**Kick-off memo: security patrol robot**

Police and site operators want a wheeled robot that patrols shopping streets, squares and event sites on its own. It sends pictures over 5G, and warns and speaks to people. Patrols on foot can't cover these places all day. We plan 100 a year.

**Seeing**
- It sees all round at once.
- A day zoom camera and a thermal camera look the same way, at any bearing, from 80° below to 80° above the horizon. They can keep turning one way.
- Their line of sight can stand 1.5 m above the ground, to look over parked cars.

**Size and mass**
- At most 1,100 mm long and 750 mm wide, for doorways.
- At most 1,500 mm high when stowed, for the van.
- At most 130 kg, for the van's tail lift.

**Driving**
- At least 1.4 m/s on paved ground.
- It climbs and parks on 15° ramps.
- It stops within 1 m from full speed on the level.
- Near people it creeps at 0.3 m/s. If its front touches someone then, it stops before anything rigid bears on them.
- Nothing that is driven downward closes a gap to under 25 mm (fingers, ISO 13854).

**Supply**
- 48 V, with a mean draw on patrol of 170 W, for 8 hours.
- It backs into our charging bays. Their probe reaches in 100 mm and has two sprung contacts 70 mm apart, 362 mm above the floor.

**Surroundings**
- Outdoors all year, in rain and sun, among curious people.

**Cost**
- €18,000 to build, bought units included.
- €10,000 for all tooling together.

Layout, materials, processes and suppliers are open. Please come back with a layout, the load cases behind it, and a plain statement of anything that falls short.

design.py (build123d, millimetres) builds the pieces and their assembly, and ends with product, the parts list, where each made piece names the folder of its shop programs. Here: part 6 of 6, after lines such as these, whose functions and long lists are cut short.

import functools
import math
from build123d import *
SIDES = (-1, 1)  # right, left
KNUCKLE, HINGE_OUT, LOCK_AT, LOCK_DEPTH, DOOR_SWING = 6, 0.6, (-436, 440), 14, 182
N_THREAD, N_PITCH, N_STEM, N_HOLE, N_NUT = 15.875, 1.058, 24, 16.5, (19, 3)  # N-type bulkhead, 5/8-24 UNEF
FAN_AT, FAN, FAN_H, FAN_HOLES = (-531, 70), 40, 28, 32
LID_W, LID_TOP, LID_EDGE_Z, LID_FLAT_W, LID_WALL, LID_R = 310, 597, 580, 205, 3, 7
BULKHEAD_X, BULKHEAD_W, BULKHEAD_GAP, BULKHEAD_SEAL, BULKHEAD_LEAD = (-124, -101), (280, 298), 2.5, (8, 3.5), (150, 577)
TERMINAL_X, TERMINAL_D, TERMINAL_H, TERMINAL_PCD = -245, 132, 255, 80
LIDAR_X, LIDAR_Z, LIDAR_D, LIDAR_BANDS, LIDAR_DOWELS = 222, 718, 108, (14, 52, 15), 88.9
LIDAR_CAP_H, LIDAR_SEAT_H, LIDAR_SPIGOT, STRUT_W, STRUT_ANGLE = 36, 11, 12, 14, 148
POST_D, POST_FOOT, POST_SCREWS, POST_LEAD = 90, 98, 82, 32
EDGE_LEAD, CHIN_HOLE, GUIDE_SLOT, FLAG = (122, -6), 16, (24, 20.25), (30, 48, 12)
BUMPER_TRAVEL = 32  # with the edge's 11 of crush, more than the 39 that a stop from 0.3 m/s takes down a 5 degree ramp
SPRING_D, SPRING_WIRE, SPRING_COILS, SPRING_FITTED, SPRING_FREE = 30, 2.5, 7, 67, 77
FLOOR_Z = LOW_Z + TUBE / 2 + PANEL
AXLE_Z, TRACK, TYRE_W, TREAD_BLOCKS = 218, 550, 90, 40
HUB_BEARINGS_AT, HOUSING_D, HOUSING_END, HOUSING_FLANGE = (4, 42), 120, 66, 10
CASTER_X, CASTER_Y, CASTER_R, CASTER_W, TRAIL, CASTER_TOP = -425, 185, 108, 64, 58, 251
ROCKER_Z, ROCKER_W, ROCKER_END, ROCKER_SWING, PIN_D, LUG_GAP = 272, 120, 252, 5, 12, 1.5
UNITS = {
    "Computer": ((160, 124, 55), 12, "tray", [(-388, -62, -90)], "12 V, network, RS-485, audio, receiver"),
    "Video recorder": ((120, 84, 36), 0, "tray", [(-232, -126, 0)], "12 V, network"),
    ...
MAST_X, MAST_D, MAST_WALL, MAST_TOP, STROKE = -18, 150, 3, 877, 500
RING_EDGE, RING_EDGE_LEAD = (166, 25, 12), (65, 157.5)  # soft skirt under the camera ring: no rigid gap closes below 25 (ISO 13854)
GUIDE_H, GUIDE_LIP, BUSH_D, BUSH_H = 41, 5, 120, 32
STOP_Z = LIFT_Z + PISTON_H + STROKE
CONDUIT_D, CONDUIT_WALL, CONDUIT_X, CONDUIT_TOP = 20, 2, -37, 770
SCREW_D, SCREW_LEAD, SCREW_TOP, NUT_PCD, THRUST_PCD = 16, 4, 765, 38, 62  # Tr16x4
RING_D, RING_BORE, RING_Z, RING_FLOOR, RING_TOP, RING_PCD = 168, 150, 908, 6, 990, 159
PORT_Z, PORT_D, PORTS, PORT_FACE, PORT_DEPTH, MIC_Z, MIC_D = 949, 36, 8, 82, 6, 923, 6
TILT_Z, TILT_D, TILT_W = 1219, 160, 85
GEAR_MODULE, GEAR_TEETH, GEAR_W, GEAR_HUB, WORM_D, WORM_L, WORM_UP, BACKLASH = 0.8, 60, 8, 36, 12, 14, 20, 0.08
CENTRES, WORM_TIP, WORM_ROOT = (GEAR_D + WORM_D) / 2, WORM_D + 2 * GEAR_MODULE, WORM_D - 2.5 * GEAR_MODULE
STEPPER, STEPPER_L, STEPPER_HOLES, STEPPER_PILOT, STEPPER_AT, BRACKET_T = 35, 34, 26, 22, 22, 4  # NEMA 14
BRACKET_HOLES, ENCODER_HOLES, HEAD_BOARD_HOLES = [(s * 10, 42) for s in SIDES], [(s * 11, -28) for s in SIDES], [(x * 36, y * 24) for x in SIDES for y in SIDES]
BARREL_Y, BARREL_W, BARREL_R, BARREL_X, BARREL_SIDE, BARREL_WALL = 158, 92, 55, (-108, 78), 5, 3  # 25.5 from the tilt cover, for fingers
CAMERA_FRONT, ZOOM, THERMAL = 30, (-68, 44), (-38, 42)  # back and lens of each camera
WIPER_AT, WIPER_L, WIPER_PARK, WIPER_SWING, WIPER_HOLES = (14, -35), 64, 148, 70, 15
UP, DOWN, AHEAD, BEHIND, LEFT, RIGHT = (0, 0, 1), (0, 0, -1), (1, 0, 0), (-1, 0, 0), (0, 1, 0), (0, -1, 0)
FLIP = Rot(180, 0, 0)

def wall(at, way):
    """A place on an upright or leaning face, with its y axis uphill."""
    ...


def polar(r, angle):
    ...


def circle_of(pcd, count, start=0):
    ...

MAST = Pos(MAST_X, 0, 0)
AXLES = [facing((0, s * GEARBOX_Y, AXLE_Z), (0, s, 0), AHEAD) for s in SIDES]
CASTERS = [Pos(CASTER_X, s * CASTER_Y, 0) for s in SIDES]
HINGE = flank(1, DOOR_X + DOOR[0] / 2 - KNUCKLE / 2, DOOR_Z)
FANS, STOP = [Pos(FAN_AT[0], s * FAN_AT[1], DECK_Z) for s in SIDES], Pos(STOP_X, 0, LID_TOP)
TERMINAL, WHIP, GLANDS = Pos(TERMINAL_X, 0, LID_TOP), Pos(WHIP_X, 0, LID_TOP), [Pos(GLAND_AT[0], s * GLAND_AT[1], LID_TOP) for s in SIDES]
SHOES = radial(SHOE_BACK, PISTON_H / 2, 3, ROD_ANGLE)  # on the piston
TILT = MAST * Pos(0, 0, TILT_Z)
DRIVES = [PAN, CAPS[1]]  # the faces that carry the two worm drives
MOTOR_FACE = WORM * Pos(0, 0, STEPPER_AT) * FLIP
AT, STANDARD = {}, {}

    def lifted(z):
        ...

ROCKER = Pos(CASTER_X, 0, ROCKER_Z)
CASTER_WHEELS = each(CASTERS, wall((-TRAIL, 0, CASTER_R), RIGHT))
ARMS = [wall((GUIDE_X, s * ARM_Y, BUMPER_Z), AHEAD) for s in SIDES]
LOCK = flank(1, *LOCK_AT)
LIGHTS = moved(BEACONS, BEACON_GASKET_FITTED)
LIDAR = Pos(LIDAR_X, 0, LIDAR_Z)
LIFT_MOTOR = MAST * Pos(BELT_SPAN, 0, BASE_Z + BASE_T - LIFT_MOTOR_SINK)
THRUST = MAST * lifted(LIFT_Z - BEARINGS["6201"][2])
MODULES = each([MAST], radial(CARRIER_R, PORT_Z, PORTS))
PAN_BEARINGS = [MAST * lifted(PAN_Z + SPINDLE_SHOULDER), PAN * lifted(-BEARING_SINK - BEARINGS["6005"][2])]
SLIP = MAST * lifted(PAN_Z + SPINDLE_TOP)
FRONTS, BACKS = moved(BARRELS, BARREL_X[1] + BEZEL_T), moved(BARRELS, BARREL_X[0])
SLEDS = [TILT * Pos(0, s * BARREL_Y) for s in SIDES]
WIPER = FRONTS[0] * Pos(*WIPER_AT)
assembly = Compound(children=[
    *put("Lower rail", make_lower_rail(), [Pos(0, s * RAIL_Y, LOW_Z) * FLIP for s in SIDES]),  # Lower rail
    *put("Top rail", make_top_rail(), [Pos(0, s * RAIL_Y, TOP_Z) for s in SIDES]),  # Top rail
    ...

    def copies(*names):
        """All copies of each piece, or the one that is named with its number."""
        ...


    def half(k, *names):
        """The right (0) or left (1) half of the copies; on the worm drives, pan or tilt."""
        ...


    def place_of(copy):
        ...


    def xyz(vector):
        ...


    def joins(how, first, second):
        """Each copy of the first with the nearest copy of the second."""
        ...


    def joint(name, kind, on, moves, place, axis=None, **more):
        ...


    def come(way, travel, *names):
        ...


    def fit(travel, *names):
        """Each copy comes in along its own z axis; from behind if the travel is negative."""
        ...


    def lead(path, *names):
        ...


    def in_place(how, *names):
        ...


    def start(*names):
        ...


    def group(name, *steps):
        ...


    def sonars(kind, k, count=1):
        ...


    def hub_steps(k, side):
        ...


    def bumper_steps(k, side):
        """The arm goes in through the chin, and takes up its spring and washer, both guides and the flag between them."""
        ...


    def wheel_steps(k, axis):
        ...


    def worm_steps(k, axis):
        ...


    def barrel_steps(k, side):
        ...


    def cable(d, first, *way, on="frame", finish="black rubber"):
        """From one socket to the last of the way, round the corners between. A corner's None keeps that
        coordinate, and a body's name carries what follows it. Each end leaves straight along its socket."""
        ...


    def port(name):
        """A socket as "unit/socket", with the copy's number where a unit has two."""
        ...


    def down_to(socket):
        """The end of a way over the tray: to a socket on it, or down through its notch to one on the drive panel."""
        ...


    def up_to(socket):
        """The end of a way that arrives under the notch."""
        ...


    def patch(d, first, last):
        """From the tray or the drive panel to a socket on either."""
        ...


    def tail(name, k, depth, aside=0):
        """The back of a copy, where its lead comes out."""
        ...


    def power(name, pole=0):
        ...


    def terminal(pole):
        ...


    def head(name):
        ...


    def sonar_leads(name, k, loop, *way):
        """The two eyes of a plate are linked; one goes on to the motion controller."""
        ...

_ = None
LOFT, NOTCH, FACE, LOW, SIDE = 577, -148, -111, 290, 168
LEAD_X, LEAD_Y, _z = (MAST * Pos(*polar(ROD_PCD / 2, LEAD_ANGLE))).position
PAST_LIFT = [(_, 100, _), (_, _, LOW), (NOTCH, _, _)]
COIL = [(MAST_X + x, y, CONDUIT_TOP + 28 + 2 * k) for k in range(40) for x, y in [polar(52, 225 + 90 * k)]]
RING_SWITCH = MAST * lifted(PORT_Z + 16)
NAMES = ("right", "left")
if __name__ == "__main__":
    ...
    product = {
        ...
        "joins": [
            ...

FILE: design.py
            *joins("glue", "Camera bezel", "Camera ring"), *joins("glue", "Camera glass", "Camera bezel"), *joins("glue", "Lamp glass", "Port bezel"), *joins("glue", "Tilt cover", "Tilt housing"),
            *joins("glue", "Zoom window", "Barrel bezel"), *joins("glue", "Thermal window", "Barrel bezel"), *joins("glue", "Thermal mask", "Barrel bezel"), *joins("glue", "Wiper blade", "Wiper spring"),
            *joins("glue", "Flashing ring", "Front lid"), *joins("glue", "Seam seal", "Front lid"), *joins("glue", "Antenna doubler", "Rear lid"), *joins("glue", "Bulkhead seal", "Seam bulkhead"), *joins("glue", "Hatch rim", "Nose"),
            *joins("glue", "Hub bearing outer", "Hub housing"), *joins("glue", "Pan bearing outer", "Pan hub"), *joins("glue", "Ring edge", "Ring floor"), *joins("glue", "Chin filter", "Belly"),
            *joins("glue", "Vent filter", "Left flank"), *joins("glue", "Door seal", "Switch panel"),
        ],
        "joints": [
            *(joint(f"{side} wheel", "hinge", "frame", f"{side} wheel", AXLES[k] * lifted(HUB_BEARINGS_AT[1]), LEFT) for k, side in enumerate(NAMES)),
            joint("rocker", "hinge", "frame", "rocker", ROCKER, AHEAD, range=[-ROCKER_SWING, ROCKER_SWING], holds_by="load"),  # the ground sets it, through both casters
            *(joint(f"{side} swivel", "hinge", "rocker", f"{side} fork", CASTERS[k] * lifted(CASTER_TOP - 20)) for k, side in enumerate(NAMES)),
            *(joint(f"{side} caster", "hinge", f"{side} fork", f"{side} caster", CASTER_WHEELS[k], LEFT) for k, side in enumerate(NAMES)),
            joint("bumper", "slide", "frame", "bumper", ARMS[0], BEHIND, range=[0, BUMPER_TRAVEL]),
            joint("door", "hinge", "frame", "door", HINGE * lifted(HINGE_OUT), DOWN, range=[0, DOOR_SWING], after={"lock": 90}),
            joint("lock", "hinge", "door", "lock", LOCK, RIGHT, range=[0, 90], holds_by=["Lock plug-1", "Lock body-1"]),  # by the lock's own tumblers
            joint("lift", "slide", "frame", "column", MAST * lifted(MAST_TOP - GUIDE_H / 2), range=[0, STROKE]),
            joint("lead screw", "hinge", "frame", "lead screw", THRUST),
            joint("lift rotor", "hinge", "frame", "lift rotor", LIFT_MOTOR),
            joint("pan", "hinge", "column", "head", PAN_BEARINGS[1]),
            joint("pan worm", "hinge", "head", "pan worm", DRIVES[0] * MOTOR_FACE * FLIP),
            joint("tilt", "hinge", "head", "barrels", TILT, RIGHT, range=[-90, 90]),  # a pin meets two posts just beyond, so that no hand winds up the leads
            joint("tilt worm", "hinge", "head", "tilt worm", DRIVES[1] * MOTOR_FACE * FLIP),
            joint("wiper", "hinge", "barrels", "wiper", WIPER, range=[-WIPER_SWING, 0]),
        ],
        "stops": [
            {"joint": "rocker", "at": -ROCKER_SWING, "between": ["Rocker-1", "Bay rail-1"]},
            {"joint": "rocker", "at": ROCKER_SWING, "between": ["Rocker-1", "Bay rail-2"]},
            {"joint": "bumper", "at": 0, "between": ["Bumper flag-1", "Bumper guide-1"]},
            {"joint": "bumper", "at": BUMPER_TRAVEL, "between": ["Bumper arm-1", "Seat washer-1"]},
            {"joint": "door", "at": 0, "between": ["Door-1", "Switch panel-1"]},
            {"joint": "door", "at": DOOR_SWING, "between": ["Door-1", "Left flank-1"]},
            {"joint": "lift", "at": 0, "between": ["Piston-1", "Lift base-1"]},
            {"joint": "lift", "at": STROKE, "between": ["Piston-1", "Stop ring-1"]},
        ],
        "couples": [
            {"follows": "lead screw", "drive": "lift", "ratio": -360 / SCREW_LEAD, "between": ["Lead screw-1", "Lead nut-1"], "unit": True},
            {"follows": "lift rotor", "drive": "lead screw", "between": ["Motor pulley-1", "Screw pulley-1"], "belt": "Belt-1"},
            {"follows": "pan worm", "drive": "pan", "ratio": -GEAR_TEETH, "between": ["Worm-1", "Worm wheel-1"]},
            {"follows": "tilt worm", "drive": "tilt", "ratio": GEAR_TEETH, "between": ["Worm-2", "Worm wheel-2"]},
        ],
        "springs": [
            {"copy": copy, "from": ["frame", xyz(place_of(copy).position)], "to": ["bumper", xyz((place_of(copy) * lifted(SPRING_FITTED)).position)]} for copy in copies("Bumper spring")
        ],
        "rolls": {"along": list(AHEAD), "wheels": [[f"{side} {kind}", f"{tyre}-{k + 1}"] for kind, tyre in (("wheel", "Tyre"), ("caster", "Caster tyre")) for k, side in enumerate(NAMES)]},
        "drives": [
            # Brakes and drives retard each wheel with its rated 34 Nm, which holds 16 degrees; the casters lift at 37. The peak is for kerbs, going forward.
            # With the mast up they lift at 32, so it drives only with the mast down.
            *({"joint": f"{side} wheel", "by": half(k, "Gearbox", "Gearbox output"), "rated": 34, "peak": 70, "speed": 420, "brake": True} for k, side in enumerate(NAMES)),
            {"joint": "lift", "by": ["Lift motor-1", "Lift motor shaft-1"], "rated": 400, "peak": 600, "speed": 30},
            # The steppers give 0.11 Nm at speed and 0.18 at rest; the worm passes 0.27 of it when dry, 0.38 when greased.
            *({"joint": axis, "by": half(k, "Stepper", "Stepper shaft"), "rated": 2, "peak": 2.9, "speed": speed} for k, (axis, speed) in enumerate((("pan", 40), ("tilt", 30)))),
            {"joint": "wiper", "by": ["Wiper motor-1", "Wiper shaft-1"], "rated": 0.15, "peak": 0.4, "speed": 120},
        ],
        "tools": [{"on": "Zoom window-1", "at": xyz(FRONTS[0].position), "payload_kg": 0}],
        # Rails: 48 V from the battery (30 Ah, 60 A peak) by the isolator to the power board, fused 25 A to the contactor and 7.5 A to each converter.
        #   The battery's plug has a plus and a minus lead; all other cables carry their own return. The dock's contacts charge through the dock diode, which keeps them dead.
        #   24 V 8 A from one converter: motion controller, safety relay with the slope sensor, brake relay, and through the axis relay the lift driver.
        #   12 V 15 A from the other, by the fuse block: computer, recorder, switch (and lidar), router, terminal, amplifier, the motion controller's outputs,
        #   the mast's cameras (2 A), and through the axis relay the head's motors (2 A).
        # Wheel motors: a servo drive each (25 A peak to the motor, 12 A at most from the rail), by a power cable; their encoders by a signal cable.
        # Brakes (24 V 0.4 A each): by a lead of their own from the brake relay, which at rest joins each to its drive's brake output, and when pulled to the 24 V rail.
        # Lift motor with its Hall encoder, and both end switches: the lift driver (10 A). Drives and lift driver hang on the motion controller's CAN.
        # Stop button: the safety relay, which drops the axis relay at once (lift, pan, tilt, wiper), has the wheels ramp down for 1 s, and then drops the contactor: the brakes close.
        #   The ring edge only blocks lowering, at the lift driver's safe input: the lift at once rises by 50, and all axes keep their supply. Without power a key winds it up from below.
        #   Bumper switches and safety edge stop the wheels, and then let them only back off, at 0.1 m/s.
        #   The relay watches the wheels' speed against the slope sensor: 1.6 m/s up to 5 degrees, 1 m/s up to 10 and 0.3 m/s beyond, so that no stop takes over 0.9 m.
        #   With anything within 2 m of lidar and sonars it allows 0.3 m/s, or 0.1 beyond 5 degrees. The mast is raised only at standstill and under 5 degrees, and the wheels turn only once it is down.
        #   It climbs and parks on 15 degrees, and descends 10 forward or 12 backward, beyond which it could tip or slide. There, and at 10 sideways, it stops and calls its operator.
        #   The key switch resets it, or, with the contactor open and under 3 degrees, pulls the brake relay so that the robot can be pushed: on the pack's reserve, or on a charger in the socket.
        # Sonars, headlamps, warning lights and fans: the motion controller. Speakers: the amplifier, on the computer's line output. Antennas: the router.
        # Lidar and terminal: the Ethernet switch. Satellite receiver with its inertial unit: the computer.
        # Ring cameras, lamps, microphone and ring edge: the ring switch, fed by the coiled cable from the mast coupler (both 12 V rails, Ethernet, edge, and RS-485 from the computer).
        # Pan and tilt steppers (1 A) and absolute encoders, wiper motor, zoom camera (Ethernet) and thermal camera (video, RS-485): the head board, through the slip ring.
        # Cables to lids and panels have a plug and a spare loop, and all are tied to the frame; loops and ties are not drawn
        "cables": [
            # 48 V
            cable(7, terminal(-1), (_, SIDE, _), (-405, _, _), tail("Isolator", 0, 36, -6)),
            cable(7, tail("Isolator", 0, 36, 6), (_, SIDE, LOFT), power("battery", -1)),
            cable(7, terminal(1), (_, SIDE, _), (-411, _, _), (_, _, LOFT), power("battery", 1)),
            cable(5, tail("Charging socket", 0, 22), (_, SIDE, LOFT), power("socket")),
            *(cable(4, tail("Charging contact", k, 26), (-478, SIDE, _), (-390 - 8 * k, _, _), (_, _, LOFT), (-300, 125, _), port(f"Dock diode/contact {k + 1}")) for k in (0, 1)),
            cable(3, tail("Battery meter", 0, 20), (_, -SIDE, LOFT), power("meter")),
            patch(4, "Dock diode/out", power("dock")), patch(7, power("drives"), "Contactor/in"), patch(5, power("24 V"), "Converter 24 V/in"), patch(5, power("12 V"), "Converter 12 V/in"),
            *(patch(6, f"Contactor/drive {n}", f"Servo drive-{n}/48 V") for n in (1, 2)),
            # 24 V and 12 V
            patch(3, "Motion controller/24 V", "Converter 24 V/controller"), patch(3, "Converter 24 V/safety", "Safety relay/24 V"), patch(3, "Converter 24 V/brakes", "Brake relay/24 V"),
            patch(4, "Converter 24 V/axes", "Axis relay/24 V"), patch(4, "Axis relay/lift", "Lift driver/24 V"),
            patch(4, "Fuse block/axes", "Axis relay/12 V"), patch(4, "Axis relay/head", "Mast coupler/motors"), patch(5, "Fuse block/in", "Converter 12 V/out"),
            *(
                patch(4, f"Fuse block/{way}", f"{unit}/12 V")
                for way, unit in (("computer", "Computer"), ("recorder", "Video recorder"), ("switch", "Ethernet switch"), ("controller", "Motion controller"), ("router", "Router"), ("mast", "Mast coupler"))
            ),
            # Data
            *(
                patch(4, f"Ethernet switch/{way}", f"{unit}/network")
                for way, unit in (("computer", "Computer"), ("recorder", "Video recorder"), ("controller", "Motion controller"), ("router", "Router"), ("mast", "Mast coupler"))
            ),
            patch(3, "Computer/RS-485", "Mast coupler/RS-485"),
            patch(4, "Motion controller/CAN", "Servo drive-2/CAN in"), patch(4, "Servo drive-2/CAN out", "Servo drive-1/CAN in"), patch(4, "Servo drive-1/CAN out", "Lift driver/CAN"),
            cable(3, port("Satellite receiver/data"), (_, _, BULKHEAD_LEAD[1]), (NOTCH, _, _), port("Computer/receiver")),
            # Wheels and lift
            *(
                cable(d, port(f"Servo drive-{k + 1}/{socket}"), (x, s * 86, LOW), wall((x, s * 111, AXLE_Z), (0, -s, 0)))
                for k, s in enumerate(SIDES) for d, socket, x in ((7, "motor", -140), (5, "encoder", -178))
            ),
            *(patch(3, f"Servo drive-{n}/brake", f"Brake relay/drive {n}") for n in (1, 2)),
            *(cable(3, port(f"Brake relay/brake {k + 1}"), (-159, s * 86, _), wall((-159, s * 111, AXLE_Z), (0, -s, 0))) for k, s in enumerate(SIDES)),
            cable(4, LIFT_MOTOR * lifted(162), (_, -95, 380), (NOTCH, _, _), *up_to(port("Lift driver/motor"))),
            cable(3, AT["Lift switch"][0] * lifted(30), (_, _, FLOOR_Z + 2), *PAST_LIFT, *up_to(port("Lift driver/end 1"))),
            cable(3, AT["Lift switch"][1] * lifted(30), (_, _, STOP_Z + 50), (LEAD_X, LEAD_Y, _), (_, _, FLOOR_Z + 2), *PAST_LIFT, *up_to(port("Lift driver/end 2"))),
            # Stop circuit
            cable(4, STOP * wall((15, 0, LOFT - LID_TOP), AHEAD), (-480, _, _), *down_to(port("Safety relay/stop"))),
            cable(4, tail("Key switch", 0, 36), (_, SIDE, _), (-380, _, _), (_, _, LOFT), *down_to(port("Safety relay/key"))),
            *(cable(3, AT["Bumper switch"][k] * lifted(45), (215, _, LOW), (NOTCH, _, _), *up_to(port(f"Safety relay/bumper {k + 1}"))) for k in (0, 1)),
            cable(3, AT["Safety edge"][0] * Pos(*EDGE_LEAD) * FLIP, (215, _, _), "frame", (_, _, LOW), (NOTCH, _, _), *up_to(port("Safety relay/edge")), on="bumper"),
            *(
                patch(3, socket, f"Safety relay/{way}")
                for socket, way in (
                    ("Contactor/coil", "contactor"), ("Axis relay/coil", "axes"), ("Servo drive-1/safety", "drive 1"), ("Servo drive-2/safety", "drive 2"),
                    ("Lift driver/safety", "lift"), ("Mast coupler/ring", "ring"), ("Motion controller/safety", "controller"), ("Brake relay/coil", "brakes"), ("Slope sensor/out", "slope"),
                )
            ),
            # Sonars, lights, sound, fans and radio
            *(c for k, s in enumerate(SIDES) for c in sonar_leads("Nose sonar", k, (265, _, _), (240, _, _), (130, s * 100, 470), (NOTCH, _, _), *up_to(port(f"Motion controller/nose {k + 1}")))),
            *(cable(4, tail("Headlamp", k, 26), (240, _, _), (130, s * 125, 470), (NOTCH, _, _), *up_to(port(f"Motion controller/lamp {k + 1}"))) for k, s in enumerate(SIDES)),
            *(c for k, s in enumerate(SIDES) for c in sonar_leads("Flank sonar", k, (_, s * 230, _), (_, s * 225, _), (-362, s * SIDE, _), (_, _, LOFT), port(f"Motion controller/sonar {k + 1}"))),
            *sonar_leads("Flank sonar", 2, (-478, _, _), (-478, SIDE, _), (-420, _, _), (_, _, LOFT), port("Motion controller/sonar 3")),
            *(patch(3, FANS[k] * lifted(FAN_H), f"Motion controller/fan {k + 1}") for k in (0, 1)),
            *(cable(4, LIGHTS[k] * FLIP, (_, _, LOFT), port(f"Motion controller/beacon {k + 1}")) for k in (0, 1)),
            patch(4, "Fuse block/amplifier", "Amplifier/12 V"), patch(3, "Computer/audio", "Amplifier/audio"),
            *(cable(3, port(f"Amplifier/speaker {k + 1}"), (_, _, LOW), (FACE, s * 95, _), (200, _, _), AT["Speaker"][k] * lifted(28)) for k, s in enumerate(SIDES)),
            *(cable(3, tail("Antenna base", k, N_STEM), (_, _, 560), port(f"Router/antenna {k + 1}")) for k in (0, 1)),
            cable(3, tail("Whip", 0, 12), (_, _, LOFT - 4), port("Router/whip")),
            cable(5, TERMINAL * wall((-TERMINAL_D / 2, 0, 44), BEHIND), (-330, _, _), (GLANDS[1].position.X, GLANDS[1].position.Y, _), (_, _, LOFT - 6), port("Fuse block/terminal")),
            cable(5, TERMINAL * wall((0, 3 - TERMINAL_D / 2, 6), RIGHT), (_, -98, _), (-305, -105, _), (-350, -80, 642), (GLANDS[0].position.X, GLANDS[0].position.Y, _), (_, _, LOFT - 8), port("Ethernet switch/terminal")),
            cable(5, LIDAR * wall((-LIDAR_D / 2, 0, 7), BEHIND), (LIDAR_X - 72, _, LIDAR_Z - LIDAR_SEAT_H - POST_LEAD), (LIDAR_X, _, _), (_, _, 400), (130, -110, _), (NOTCH, _, _), *up_to(port("Ethernet switch/lidar"))),
            # Up the mast: a coil on top of the conduit stretches with the lift
            cable(6, port("Mast coupler/mast"), (NOTCH, _, _), (FACE, 0, LOW), (_, _, FLOOR_Z + 4), (MAST_X + CONDUIT_X, _, _), (_, _, CONDUIT_TOP + 24), *COIL[:20], "column", *COIL[20:], (_, 0, _), (MAST_X, _, _), RING_SWITCH * FLIP),
            *(cable(2.5, place * FLIP, (_, _, PORT_Z), RING_SWITCH * Pos(*at) * FLIP, on="column") for place, at in zip(MODULES, circle_of(22, PORTS))),
            cable(2, tail("Microphone", 0, 0), (MAST_X + 66, 24, _), (_, _, PORT_Z + 45), RING_SWITCH * Pos(10, 0, 10), on="column"),
            cable(2, MAST * Pos(*polar(*RING_EDGE_LEAD), RING_Z), (_, _, PORT_Z + 45), RING_SWITCH * Pos(-10, 0, 10), on="column"),
            cable(5, RING_SWITCH * lifted(10), tail("Slip ring", 0, 26), on="column"),
            # In the head
            cable(4, SLIP * lifted(10), (_, _, TILT_Z - 42), head("slip ring"), on="head"),
            cable(3, DRIVES[0] * Pos(STEPPER_AT + 28, CENTRES, WORM_UP + STEPPER / 2), (_, _, TILT_Z - 40), head("pan motor"), on="head"),
            cable(3, DRIVES[1] * Pos(STEPPER_AT + 28, CENTRES, WORM_UP + STEPPER / 2), (_, -5, _), head("tilt motor"), on="head"),
            cable(2, DRIVES[0] * Pos(0, ENCODER_HOLES[0][1] - 4, 14), (_, _, TILT_Z - 40), head("pan encoder"), on="head"),
            cable(2, DRIVES[1] * wall((0, ENCODER_HOLES[0][1] - 7, 8), RIGHT), (_, _, TILT_Z - 48), (_, 20, _), (MAST_X - 42, -10, _), head("tilt encoder"), on="head"),
            *(
                cable(3, head(name), (MAST_X - 45, s * 8, _), (_, _, TILT_Z - 40), "barrels", (MAST_X, _, _), (_, _, TILT_Z), (_, s * (BARREL_Y - 32), _), (MAST_X - 85, _, _), SLEDS[k] * wall((back, 0, 0), BEHIND), on="head")
                for k, (s, name, back) in enumerate(zip(SIDES, ("zoom", "thermal"), (ZOOM[0], THERMAL[0])))
            ),
            cable(2, head("wiper"), (MAST_X - 45, 0, _), (_, _, TILT_Z - 40), "barrels", (MAST_X, _, _), (_, _, TILT_Z), (_, 31 - BARREL_Y, _), (_, _, TILT_Z + WIPER_AT[1]), (MAST_X + 22, WIPER_AT[0] - BARREL_Y, _), tail("Wiper motor", 0, 40), on="head"),
        ],
        "order": [
            # Frame
            *start("Lower rail"), *come(UP, 50, "Cross rail-1", "Cross rail-2"), *group("floor", start("Floor"), fit(10, "Guide nut", "Amplifier nut")), *come(UP, 50, "@floor"), *come(UP, 50, "Post"),
            *come(RIGHT, 30, "Motor plate-1"), *come(LEFT, 30, "Motor plate-2"), *come(BEHIND, 50, "Bay rail"), *come(UP, 50, "Drilled cross rail-1", "Drilled cross rail-3"),
            *come(DOWN, 50, "Rocker lug", "Panel fork"), *come(UP, 50, "Rear post"), *fit(15, *copies("Rivet nut")[:4]), *come(UP, 220, "Battery tray"), *come(UP, 50, "Top rail"), *come(UP, 50, "Cross rail-3", "Drilled cross rail-2"), *come(DOWN, 20, "Mount tab"),
            *fit(15, *copies("Rivet nut")[4:]),
            # Running gear
            *(step for k, side in enumerate(NAMES) for step in hub_steps(k, side)),
            *group(
                "rocker", start("Rocker"), fit(15, "Rocker bush"), *(come(DOWN, 30, *half(k, "Caster plate", "Caster fork", "Caster hub", "Caster tyre")) for k in (0, 1)),
                fit(50, "Caster bolt"), fit(20, "Caster nut"),
            ),
            *come(DOWN, 60, "@rocker"), *fit(-170, "Rocker pin"), *fit(25, "Rocker nut"), *fit(40, "Amplifier"), *fit(40, "Amplifier screw"),
            # Lift
            *group(
                "lift", start("Lift base"),
                group("screw", start("Lead screw", "Lead nut"), fit(-50, "Thrust retainer"), fit(-50, "Thrust bearing inner", "Thrust bearing outer"), fit(40, "Thrust nut")),
                come(UP, 60, "@screw"), fit(40, "Thrust screw"), come(UP, 50, "Lift motor", "Lift motor shaft"), fit(25, "Lift motor screw"),
                fit(-35, "Screw pulley", "Motor pulley"), fit(20, "Pulley screw"),
                in_place("wound", "Belt"),  # hooked over the flanged pulley and walked on to the plain one
                fit(-20, "Lift foot"), fit(40, "Base screw"), fit(40, "Lift switch-1"), fit(30, "Lift switch nut-1"), fit(25, "Tie rod"), fit(25, "Conduit"),
                group("piston", start("Piston"), fit(25, "Magnet"), fit(30, "Magnet screw"), fit(20, "Shoe shim"), *(come(Plane(shoe).z_dir, 20, copy) for shoe, copy in zip(SHOES, copies("Piston shoe"))), fit(30, "Shoe screw")),
                come(UP, 600, "@piston"), fit(60, "Nut screw"),
                group("column", start("Column"), fit(15, "Column cap")), come(UP, 560, "@column"), fit(35, "Column screw"),
                group("stop", start("Stop ring"), fit(35, "Lift switch-2"), fit(35, "Lift switch nut-2"), fit(10, "Grommet-2")), come(UP, 200, "@stop"), fit(200, "Tie post"), fit(730, "Mast"),
                group("guide", start("Top guide"), fit(-40, "Guide bush"), fit(20, "Bush screw"), in_place("opened", "Column wiper")), come(UP, 60, "@guide"), fit(60, "Top guide screw"),
            ),
            *lead([(0, 0, 5), (-18, 0, 0), (0, 0, 400)], "@lift"), *fit(25, "Foot screw"),
            # Electrics
            *group("panel", start("Drive panel"), fit(10, "Panel unit nut"), fit(20, *(name for name, unit in UNITS.items() if unit[2] == "panel")), fit(60, "Panel unit screw")),
            *come(UP, 280, "@panel"), *fit(40, "Panel screw"), *come(BEHIND, 300, "Battery"), *come(BEHIND, 40, "Battery stop"), *fit(30, "Battery stop screw"),
            *fit(40, "Battery plug", "Plug contact"), *fit(40, "Plug screw"),
            *group("strap", start("Battery strap"), fit(-20, "Battery pad")), *come(UP, 220, "@strap"), *fit(220, "Strap screw"), *fit(40, "Rubber mount"),
            *group(
                "tray", start("Electronics tray"), fit(10, "Tray unit nut"), fit(20, *(name for name, unit in UNITS.items() if unit[2] == "tray")), fit(70, "Tray unit screw"),
                fit(20, "Power board spacer"), fit(20, "Power board"), fit(30, "Power board screw"),
            ),
            *come(UP, 40, "@tray"), *fit(70, "Tray screw"),
            # Body
            *group("belly", start("Belly"), fit(10, "Chin grommet", "Belly plug"), fit(-10, "Chin filter"), fit(20, "Speaker"), fit(20, "Speaker screw")), *come(DOWN, 200, "@belly"), *fit(20, "Belly screw"),

            *(step for k, side in enumerate(NAMES) for step in bumper_steps(k, side)),
            *group("right flank", start("Right flank"), fit(30, "Battery meter"), fit(25, "Panel nut-1"), sonars("Flank", 0)), *come(RIGHT, 100, "@right flank"),
            *group(
                "left flank", start("Left flank"), come(RIGHT, 20, "Hinge pin leaf", "Hinge door leaf"), fit(20, "Door"),
                fit(25, "Lock body", "Lock plug"), fit(60, "Lock nut"), fit(-60, "Lock cam"), fit(60, "Cam screw"),
                group("switches", start("Switch panel"), fit(10, "Door seal"), fit(80, "Isolator", "Charging socket", "Key switch"), fit(45, *copies("Panel nut")[1:4])), lead([(-6.5, 0, 0), (0, -60, 0)], "@switches"),
                *(fit(10, pad) for pad in copies("Vent filter")), sonars("Flank", 1),
            ),
            *come(LEFT, 100, "@left flank"), *fit(20, "Flank screw"),
            *group(
                "rear wall", start("Rear wall"), fit(10, "Block nut"), group("block", start("Charging block"), fit(35, "Charging contact"), fit(25, "Contact nut")), come(BEHIND, 30, "@block"), fit(30, "Block screw"),
                sonars("Flank", 2),
            ),
            *come(BEHIND, 60, "@rear wall"), *fit(20, "Rear wall screw"),
            *(step for k in (0, 1) for step in fit(100, *half(k, "Tyre", "Inner rim", "Outer rim"))), *fit(50, "Wheel bolt"),
            *group(
                "nose", start("Nose"), fit(10, "Flange nut", "Receiver nut"), group("box", start("Lidar box"), fit(10, "Box nut")), come(UP, 130, "@box"),
                *(group(bracket, start(bracket), fit(10, *copies("Lid nut")[2 * k : 2 * k + 2])) + come(UP, 20, f"@{bracket}") for k, bracket in enumerate(copies("Lid bracket"))),
                *(group(bracket, start(bracket), fit(10, nut)) + come(BEHIND, 20, f"@{bracket}") for bracket, nut in zip(copies("Nose bracket"), copies("Nose nut"))),
                come(UP, 20, "Seam bulkhead"), fit(10, "Bulkhead grommet"), come(UP, 10, "Bulkhead seal"), fit(10, "Hatch rim"),
                group("collar", start("Mast flange"), fit(20, "Collar")), lead([(0, 0, 2), (25, 0, 0), (0, 0, 100)], "@collar"), fit(140, "Flange screw"),
                fit(20, "Fan"), fit(20, "Fan screw"), fit(20, "Satellite receiver"), fit(40, "Receiver screw"), fit(35, "Headlamp"), fit(35, "Headlamp nut"), sonars("Nose", 0, 2),
            ),
            *come(UP, 740, "@nose"), *fit(140, "Deck screw"), *fit(20, "Nose screw"), *fit(10, "Collar screw"),
            *group("bar", start("Bumper bar"), fit(10, "Grommet-1")), *come(AHEAD, 30, "@bar"), *fit(50, "Bar screw"), *fit(25, "Bumper plug"), *fit(20, "Safety edge"),
            *group("post", start("Lidar foot"), fit(20, "Lidar post"), fit(15, "Post grommet")), *come(UP, 20, "@post"), *fit(20, "Post screw"),
            *group("lidar", start("Lidar seat"), fit(15, "Lidar dowel"), fit(15, "Lidar base", "Lidar window", "Lidar top"), fit(35, "Lidar screw"), fit(25, "Lidar cap")),
            *come(UP, 30, "@lidar"), *fit(20, "Seat screw"),
            # Lids
            *come(UP, 400, "Lid seal"), *group("front lid", start("Front lid"), fit(-10, "Flashing ring"), come(BEHIND, 10, "Seam seal")), *come(UP, 400, "@front lid"), *fit(260, "Collar seal"),
            *group(
                "rear lid", start("Rear lid"), fit(-10, "Antenna doubler"), *(fit(25, *half(k, "Antenna base", "Antenna rod")) for k in (0, 1)), fit(25, "Antenna nut"), fit(25, "Whip", "Gland"), fit(25, "Gland nut"),
                fit(10, "Beacon gasket"), fit(20, "Blue beacon base", "Blue beacon lens"), fit(20, "Red beacon base", "Red beacon lens"), fit(20, "Terminal foot", "Terminal"), fit(20, "Lid unit screw"),
                fit(25, "Stop button"), fit(25, "Panel nut-5"), fit(-15, "Stop contacts"),
            ),
            *come(UP, 70, "@rear lid"), *fit(10, "Lid washer"), *fit(20, "Lid screw"),
            # Camera ring
            *group("ring", start("Ring floor"), fit(20, "Camera ring"), fit(20, "Ring screw"), fit(15, "Camera bezel", "Port bezel"), fit(15, "Camera glass", "Lamp glass"), fit(15, "Microphone"), fit(-10, "Ring edge")),
            *come(UP, 40, "@ring"), *fit(140, "Floor screw"),
            *group("carrier", start("Camera carrier"), fit(20, "Ring camera", "Ring lamp"), fit(35, "Module screw"), fit(15, "Ring switch"), fit(15, "Ring switch screw")), *come(UP, 120, "@carrier"),
            *fit(140, "Carrier screw"), *fit(20, "Head plate"), *fit(70, "Head plate screw"),
            # Head
            *group(
                "head", start("Pan spindle"), fit(90, "Pan retainer"), fit(90, "Pan bearing inner-1", "Pan bearing outer-1"), fit(80, "Pan spacer"), fit(60, "Pan bearing inner-2", "Pan bearing outer-2"),
                fit(90, "Pan hub"), fit(30, "Pan retainer screw"), fit(50, "Encoder ring-1"), wheel_steps(0, "pan"), come(UP, 40, "@pan wheel"), fit(10, "Circlip"), worm_steps(0, "pan"),
                fit(40, "Slip ring", "Slip ring rotor"), fit(20, "Slip ring screw"), fit(45, "Slip ring driver"), fit(50, "Driver screw"), fit(60, "Tilt housing"), fit(20, "Skirt screw"),
                group(
                    "left cap", start("Tilt cap-2"), in_place("opened", "Cap seal-2"), fit(20, "Tilt bearing inner-2", "Tilt bearing outer-2"), fit(20, "Stop post"),
                    group("shaft", start("Tilt shaft"), fit(15, "Stop pin"), wheel_steps(1, "tilt"), come(LEFT, 85, "@tilt wheel"), fit(-65, "Encoder ring-2")), come(RIGHT, 85, "@shaft"),
                    fit(-40, "Tilt seal-2"), worm_steps(1, "tilt"),
                ),
                come(LEFT, 215, "@left cap"),
                group(
                    "right cap", start("Tilt cap-1"), in_place("opened", "Cap seal-1"), fit(20, "Tilt bearing inner-1", "Tilt bearing outer-1"), fit(15, "Head board spacer"), fit(15, "Head board"), fit(25, "Head board screw"),
                ),
                come(RIGHT, 75, "@right cap"), fit(20, "Cap screw"), fit(-40, "Tilt seal-1"),  # the cap is pressed home by a sleeve on its bearing's inner ring, and only then sealed
                group("pan base", start("Pan plate"), fit(20, "Pan drum"), fit(30, "Drum screw"), fit(15, "Pan seal")), come(DOWN, 70, "@pan base"), fit(25, "Spindle screw"), fit(90, "Tilt cover"),
                barrel_steps(0, "zoom"), barrel_steps(1, "thermal"),
                fit(20, "Wiper arm"), fit(15, "Wiper set screw"), group("wiper", start("Wiper spring"), fit(-10, "Wiper blade")), come(AHEAD, 20, "@wiper"), fit(15, "Wiper spring screw"),
            ),
            *come(UP, 20, "@head"),
            *(step for name in ("Head washer", "Head bolt") for k, s in enumerate(SIDES) for step in lead([(0, 0, 35), (s * 100, 0, 0)], *half(k, name))),
        ],
        "show": [
            {"move": {"roll": 700}, "seconds": 1.5},
            {"move": {"lift": STROKE}, "seconds": 1.5},
            {"move": {"pan": -120, "tilt": -25}, "seconds": 1},
            {"move": {"pan": 60, "tilt": 65, "wiper": -WIPER_SWING}, "seconds": 1.5},
            {"move": {"pan": 0, "tilt": 0, "wiper": 0, "lift": 0}, "seconds": 1.5},
            {"move": {"roll": 1400}, "seconds": 1.5},
        ],
        "spec": {
            "grams": 100000,
            "size": [980, 640, 1300],
            "volts": 48,
            "watts": 170,  # mean draw on patrol; both wheels at full load take 700
            "run_hours": 8,
            "slope_degrees": 15,  # the steepest that it drives and parks on
        },
    }
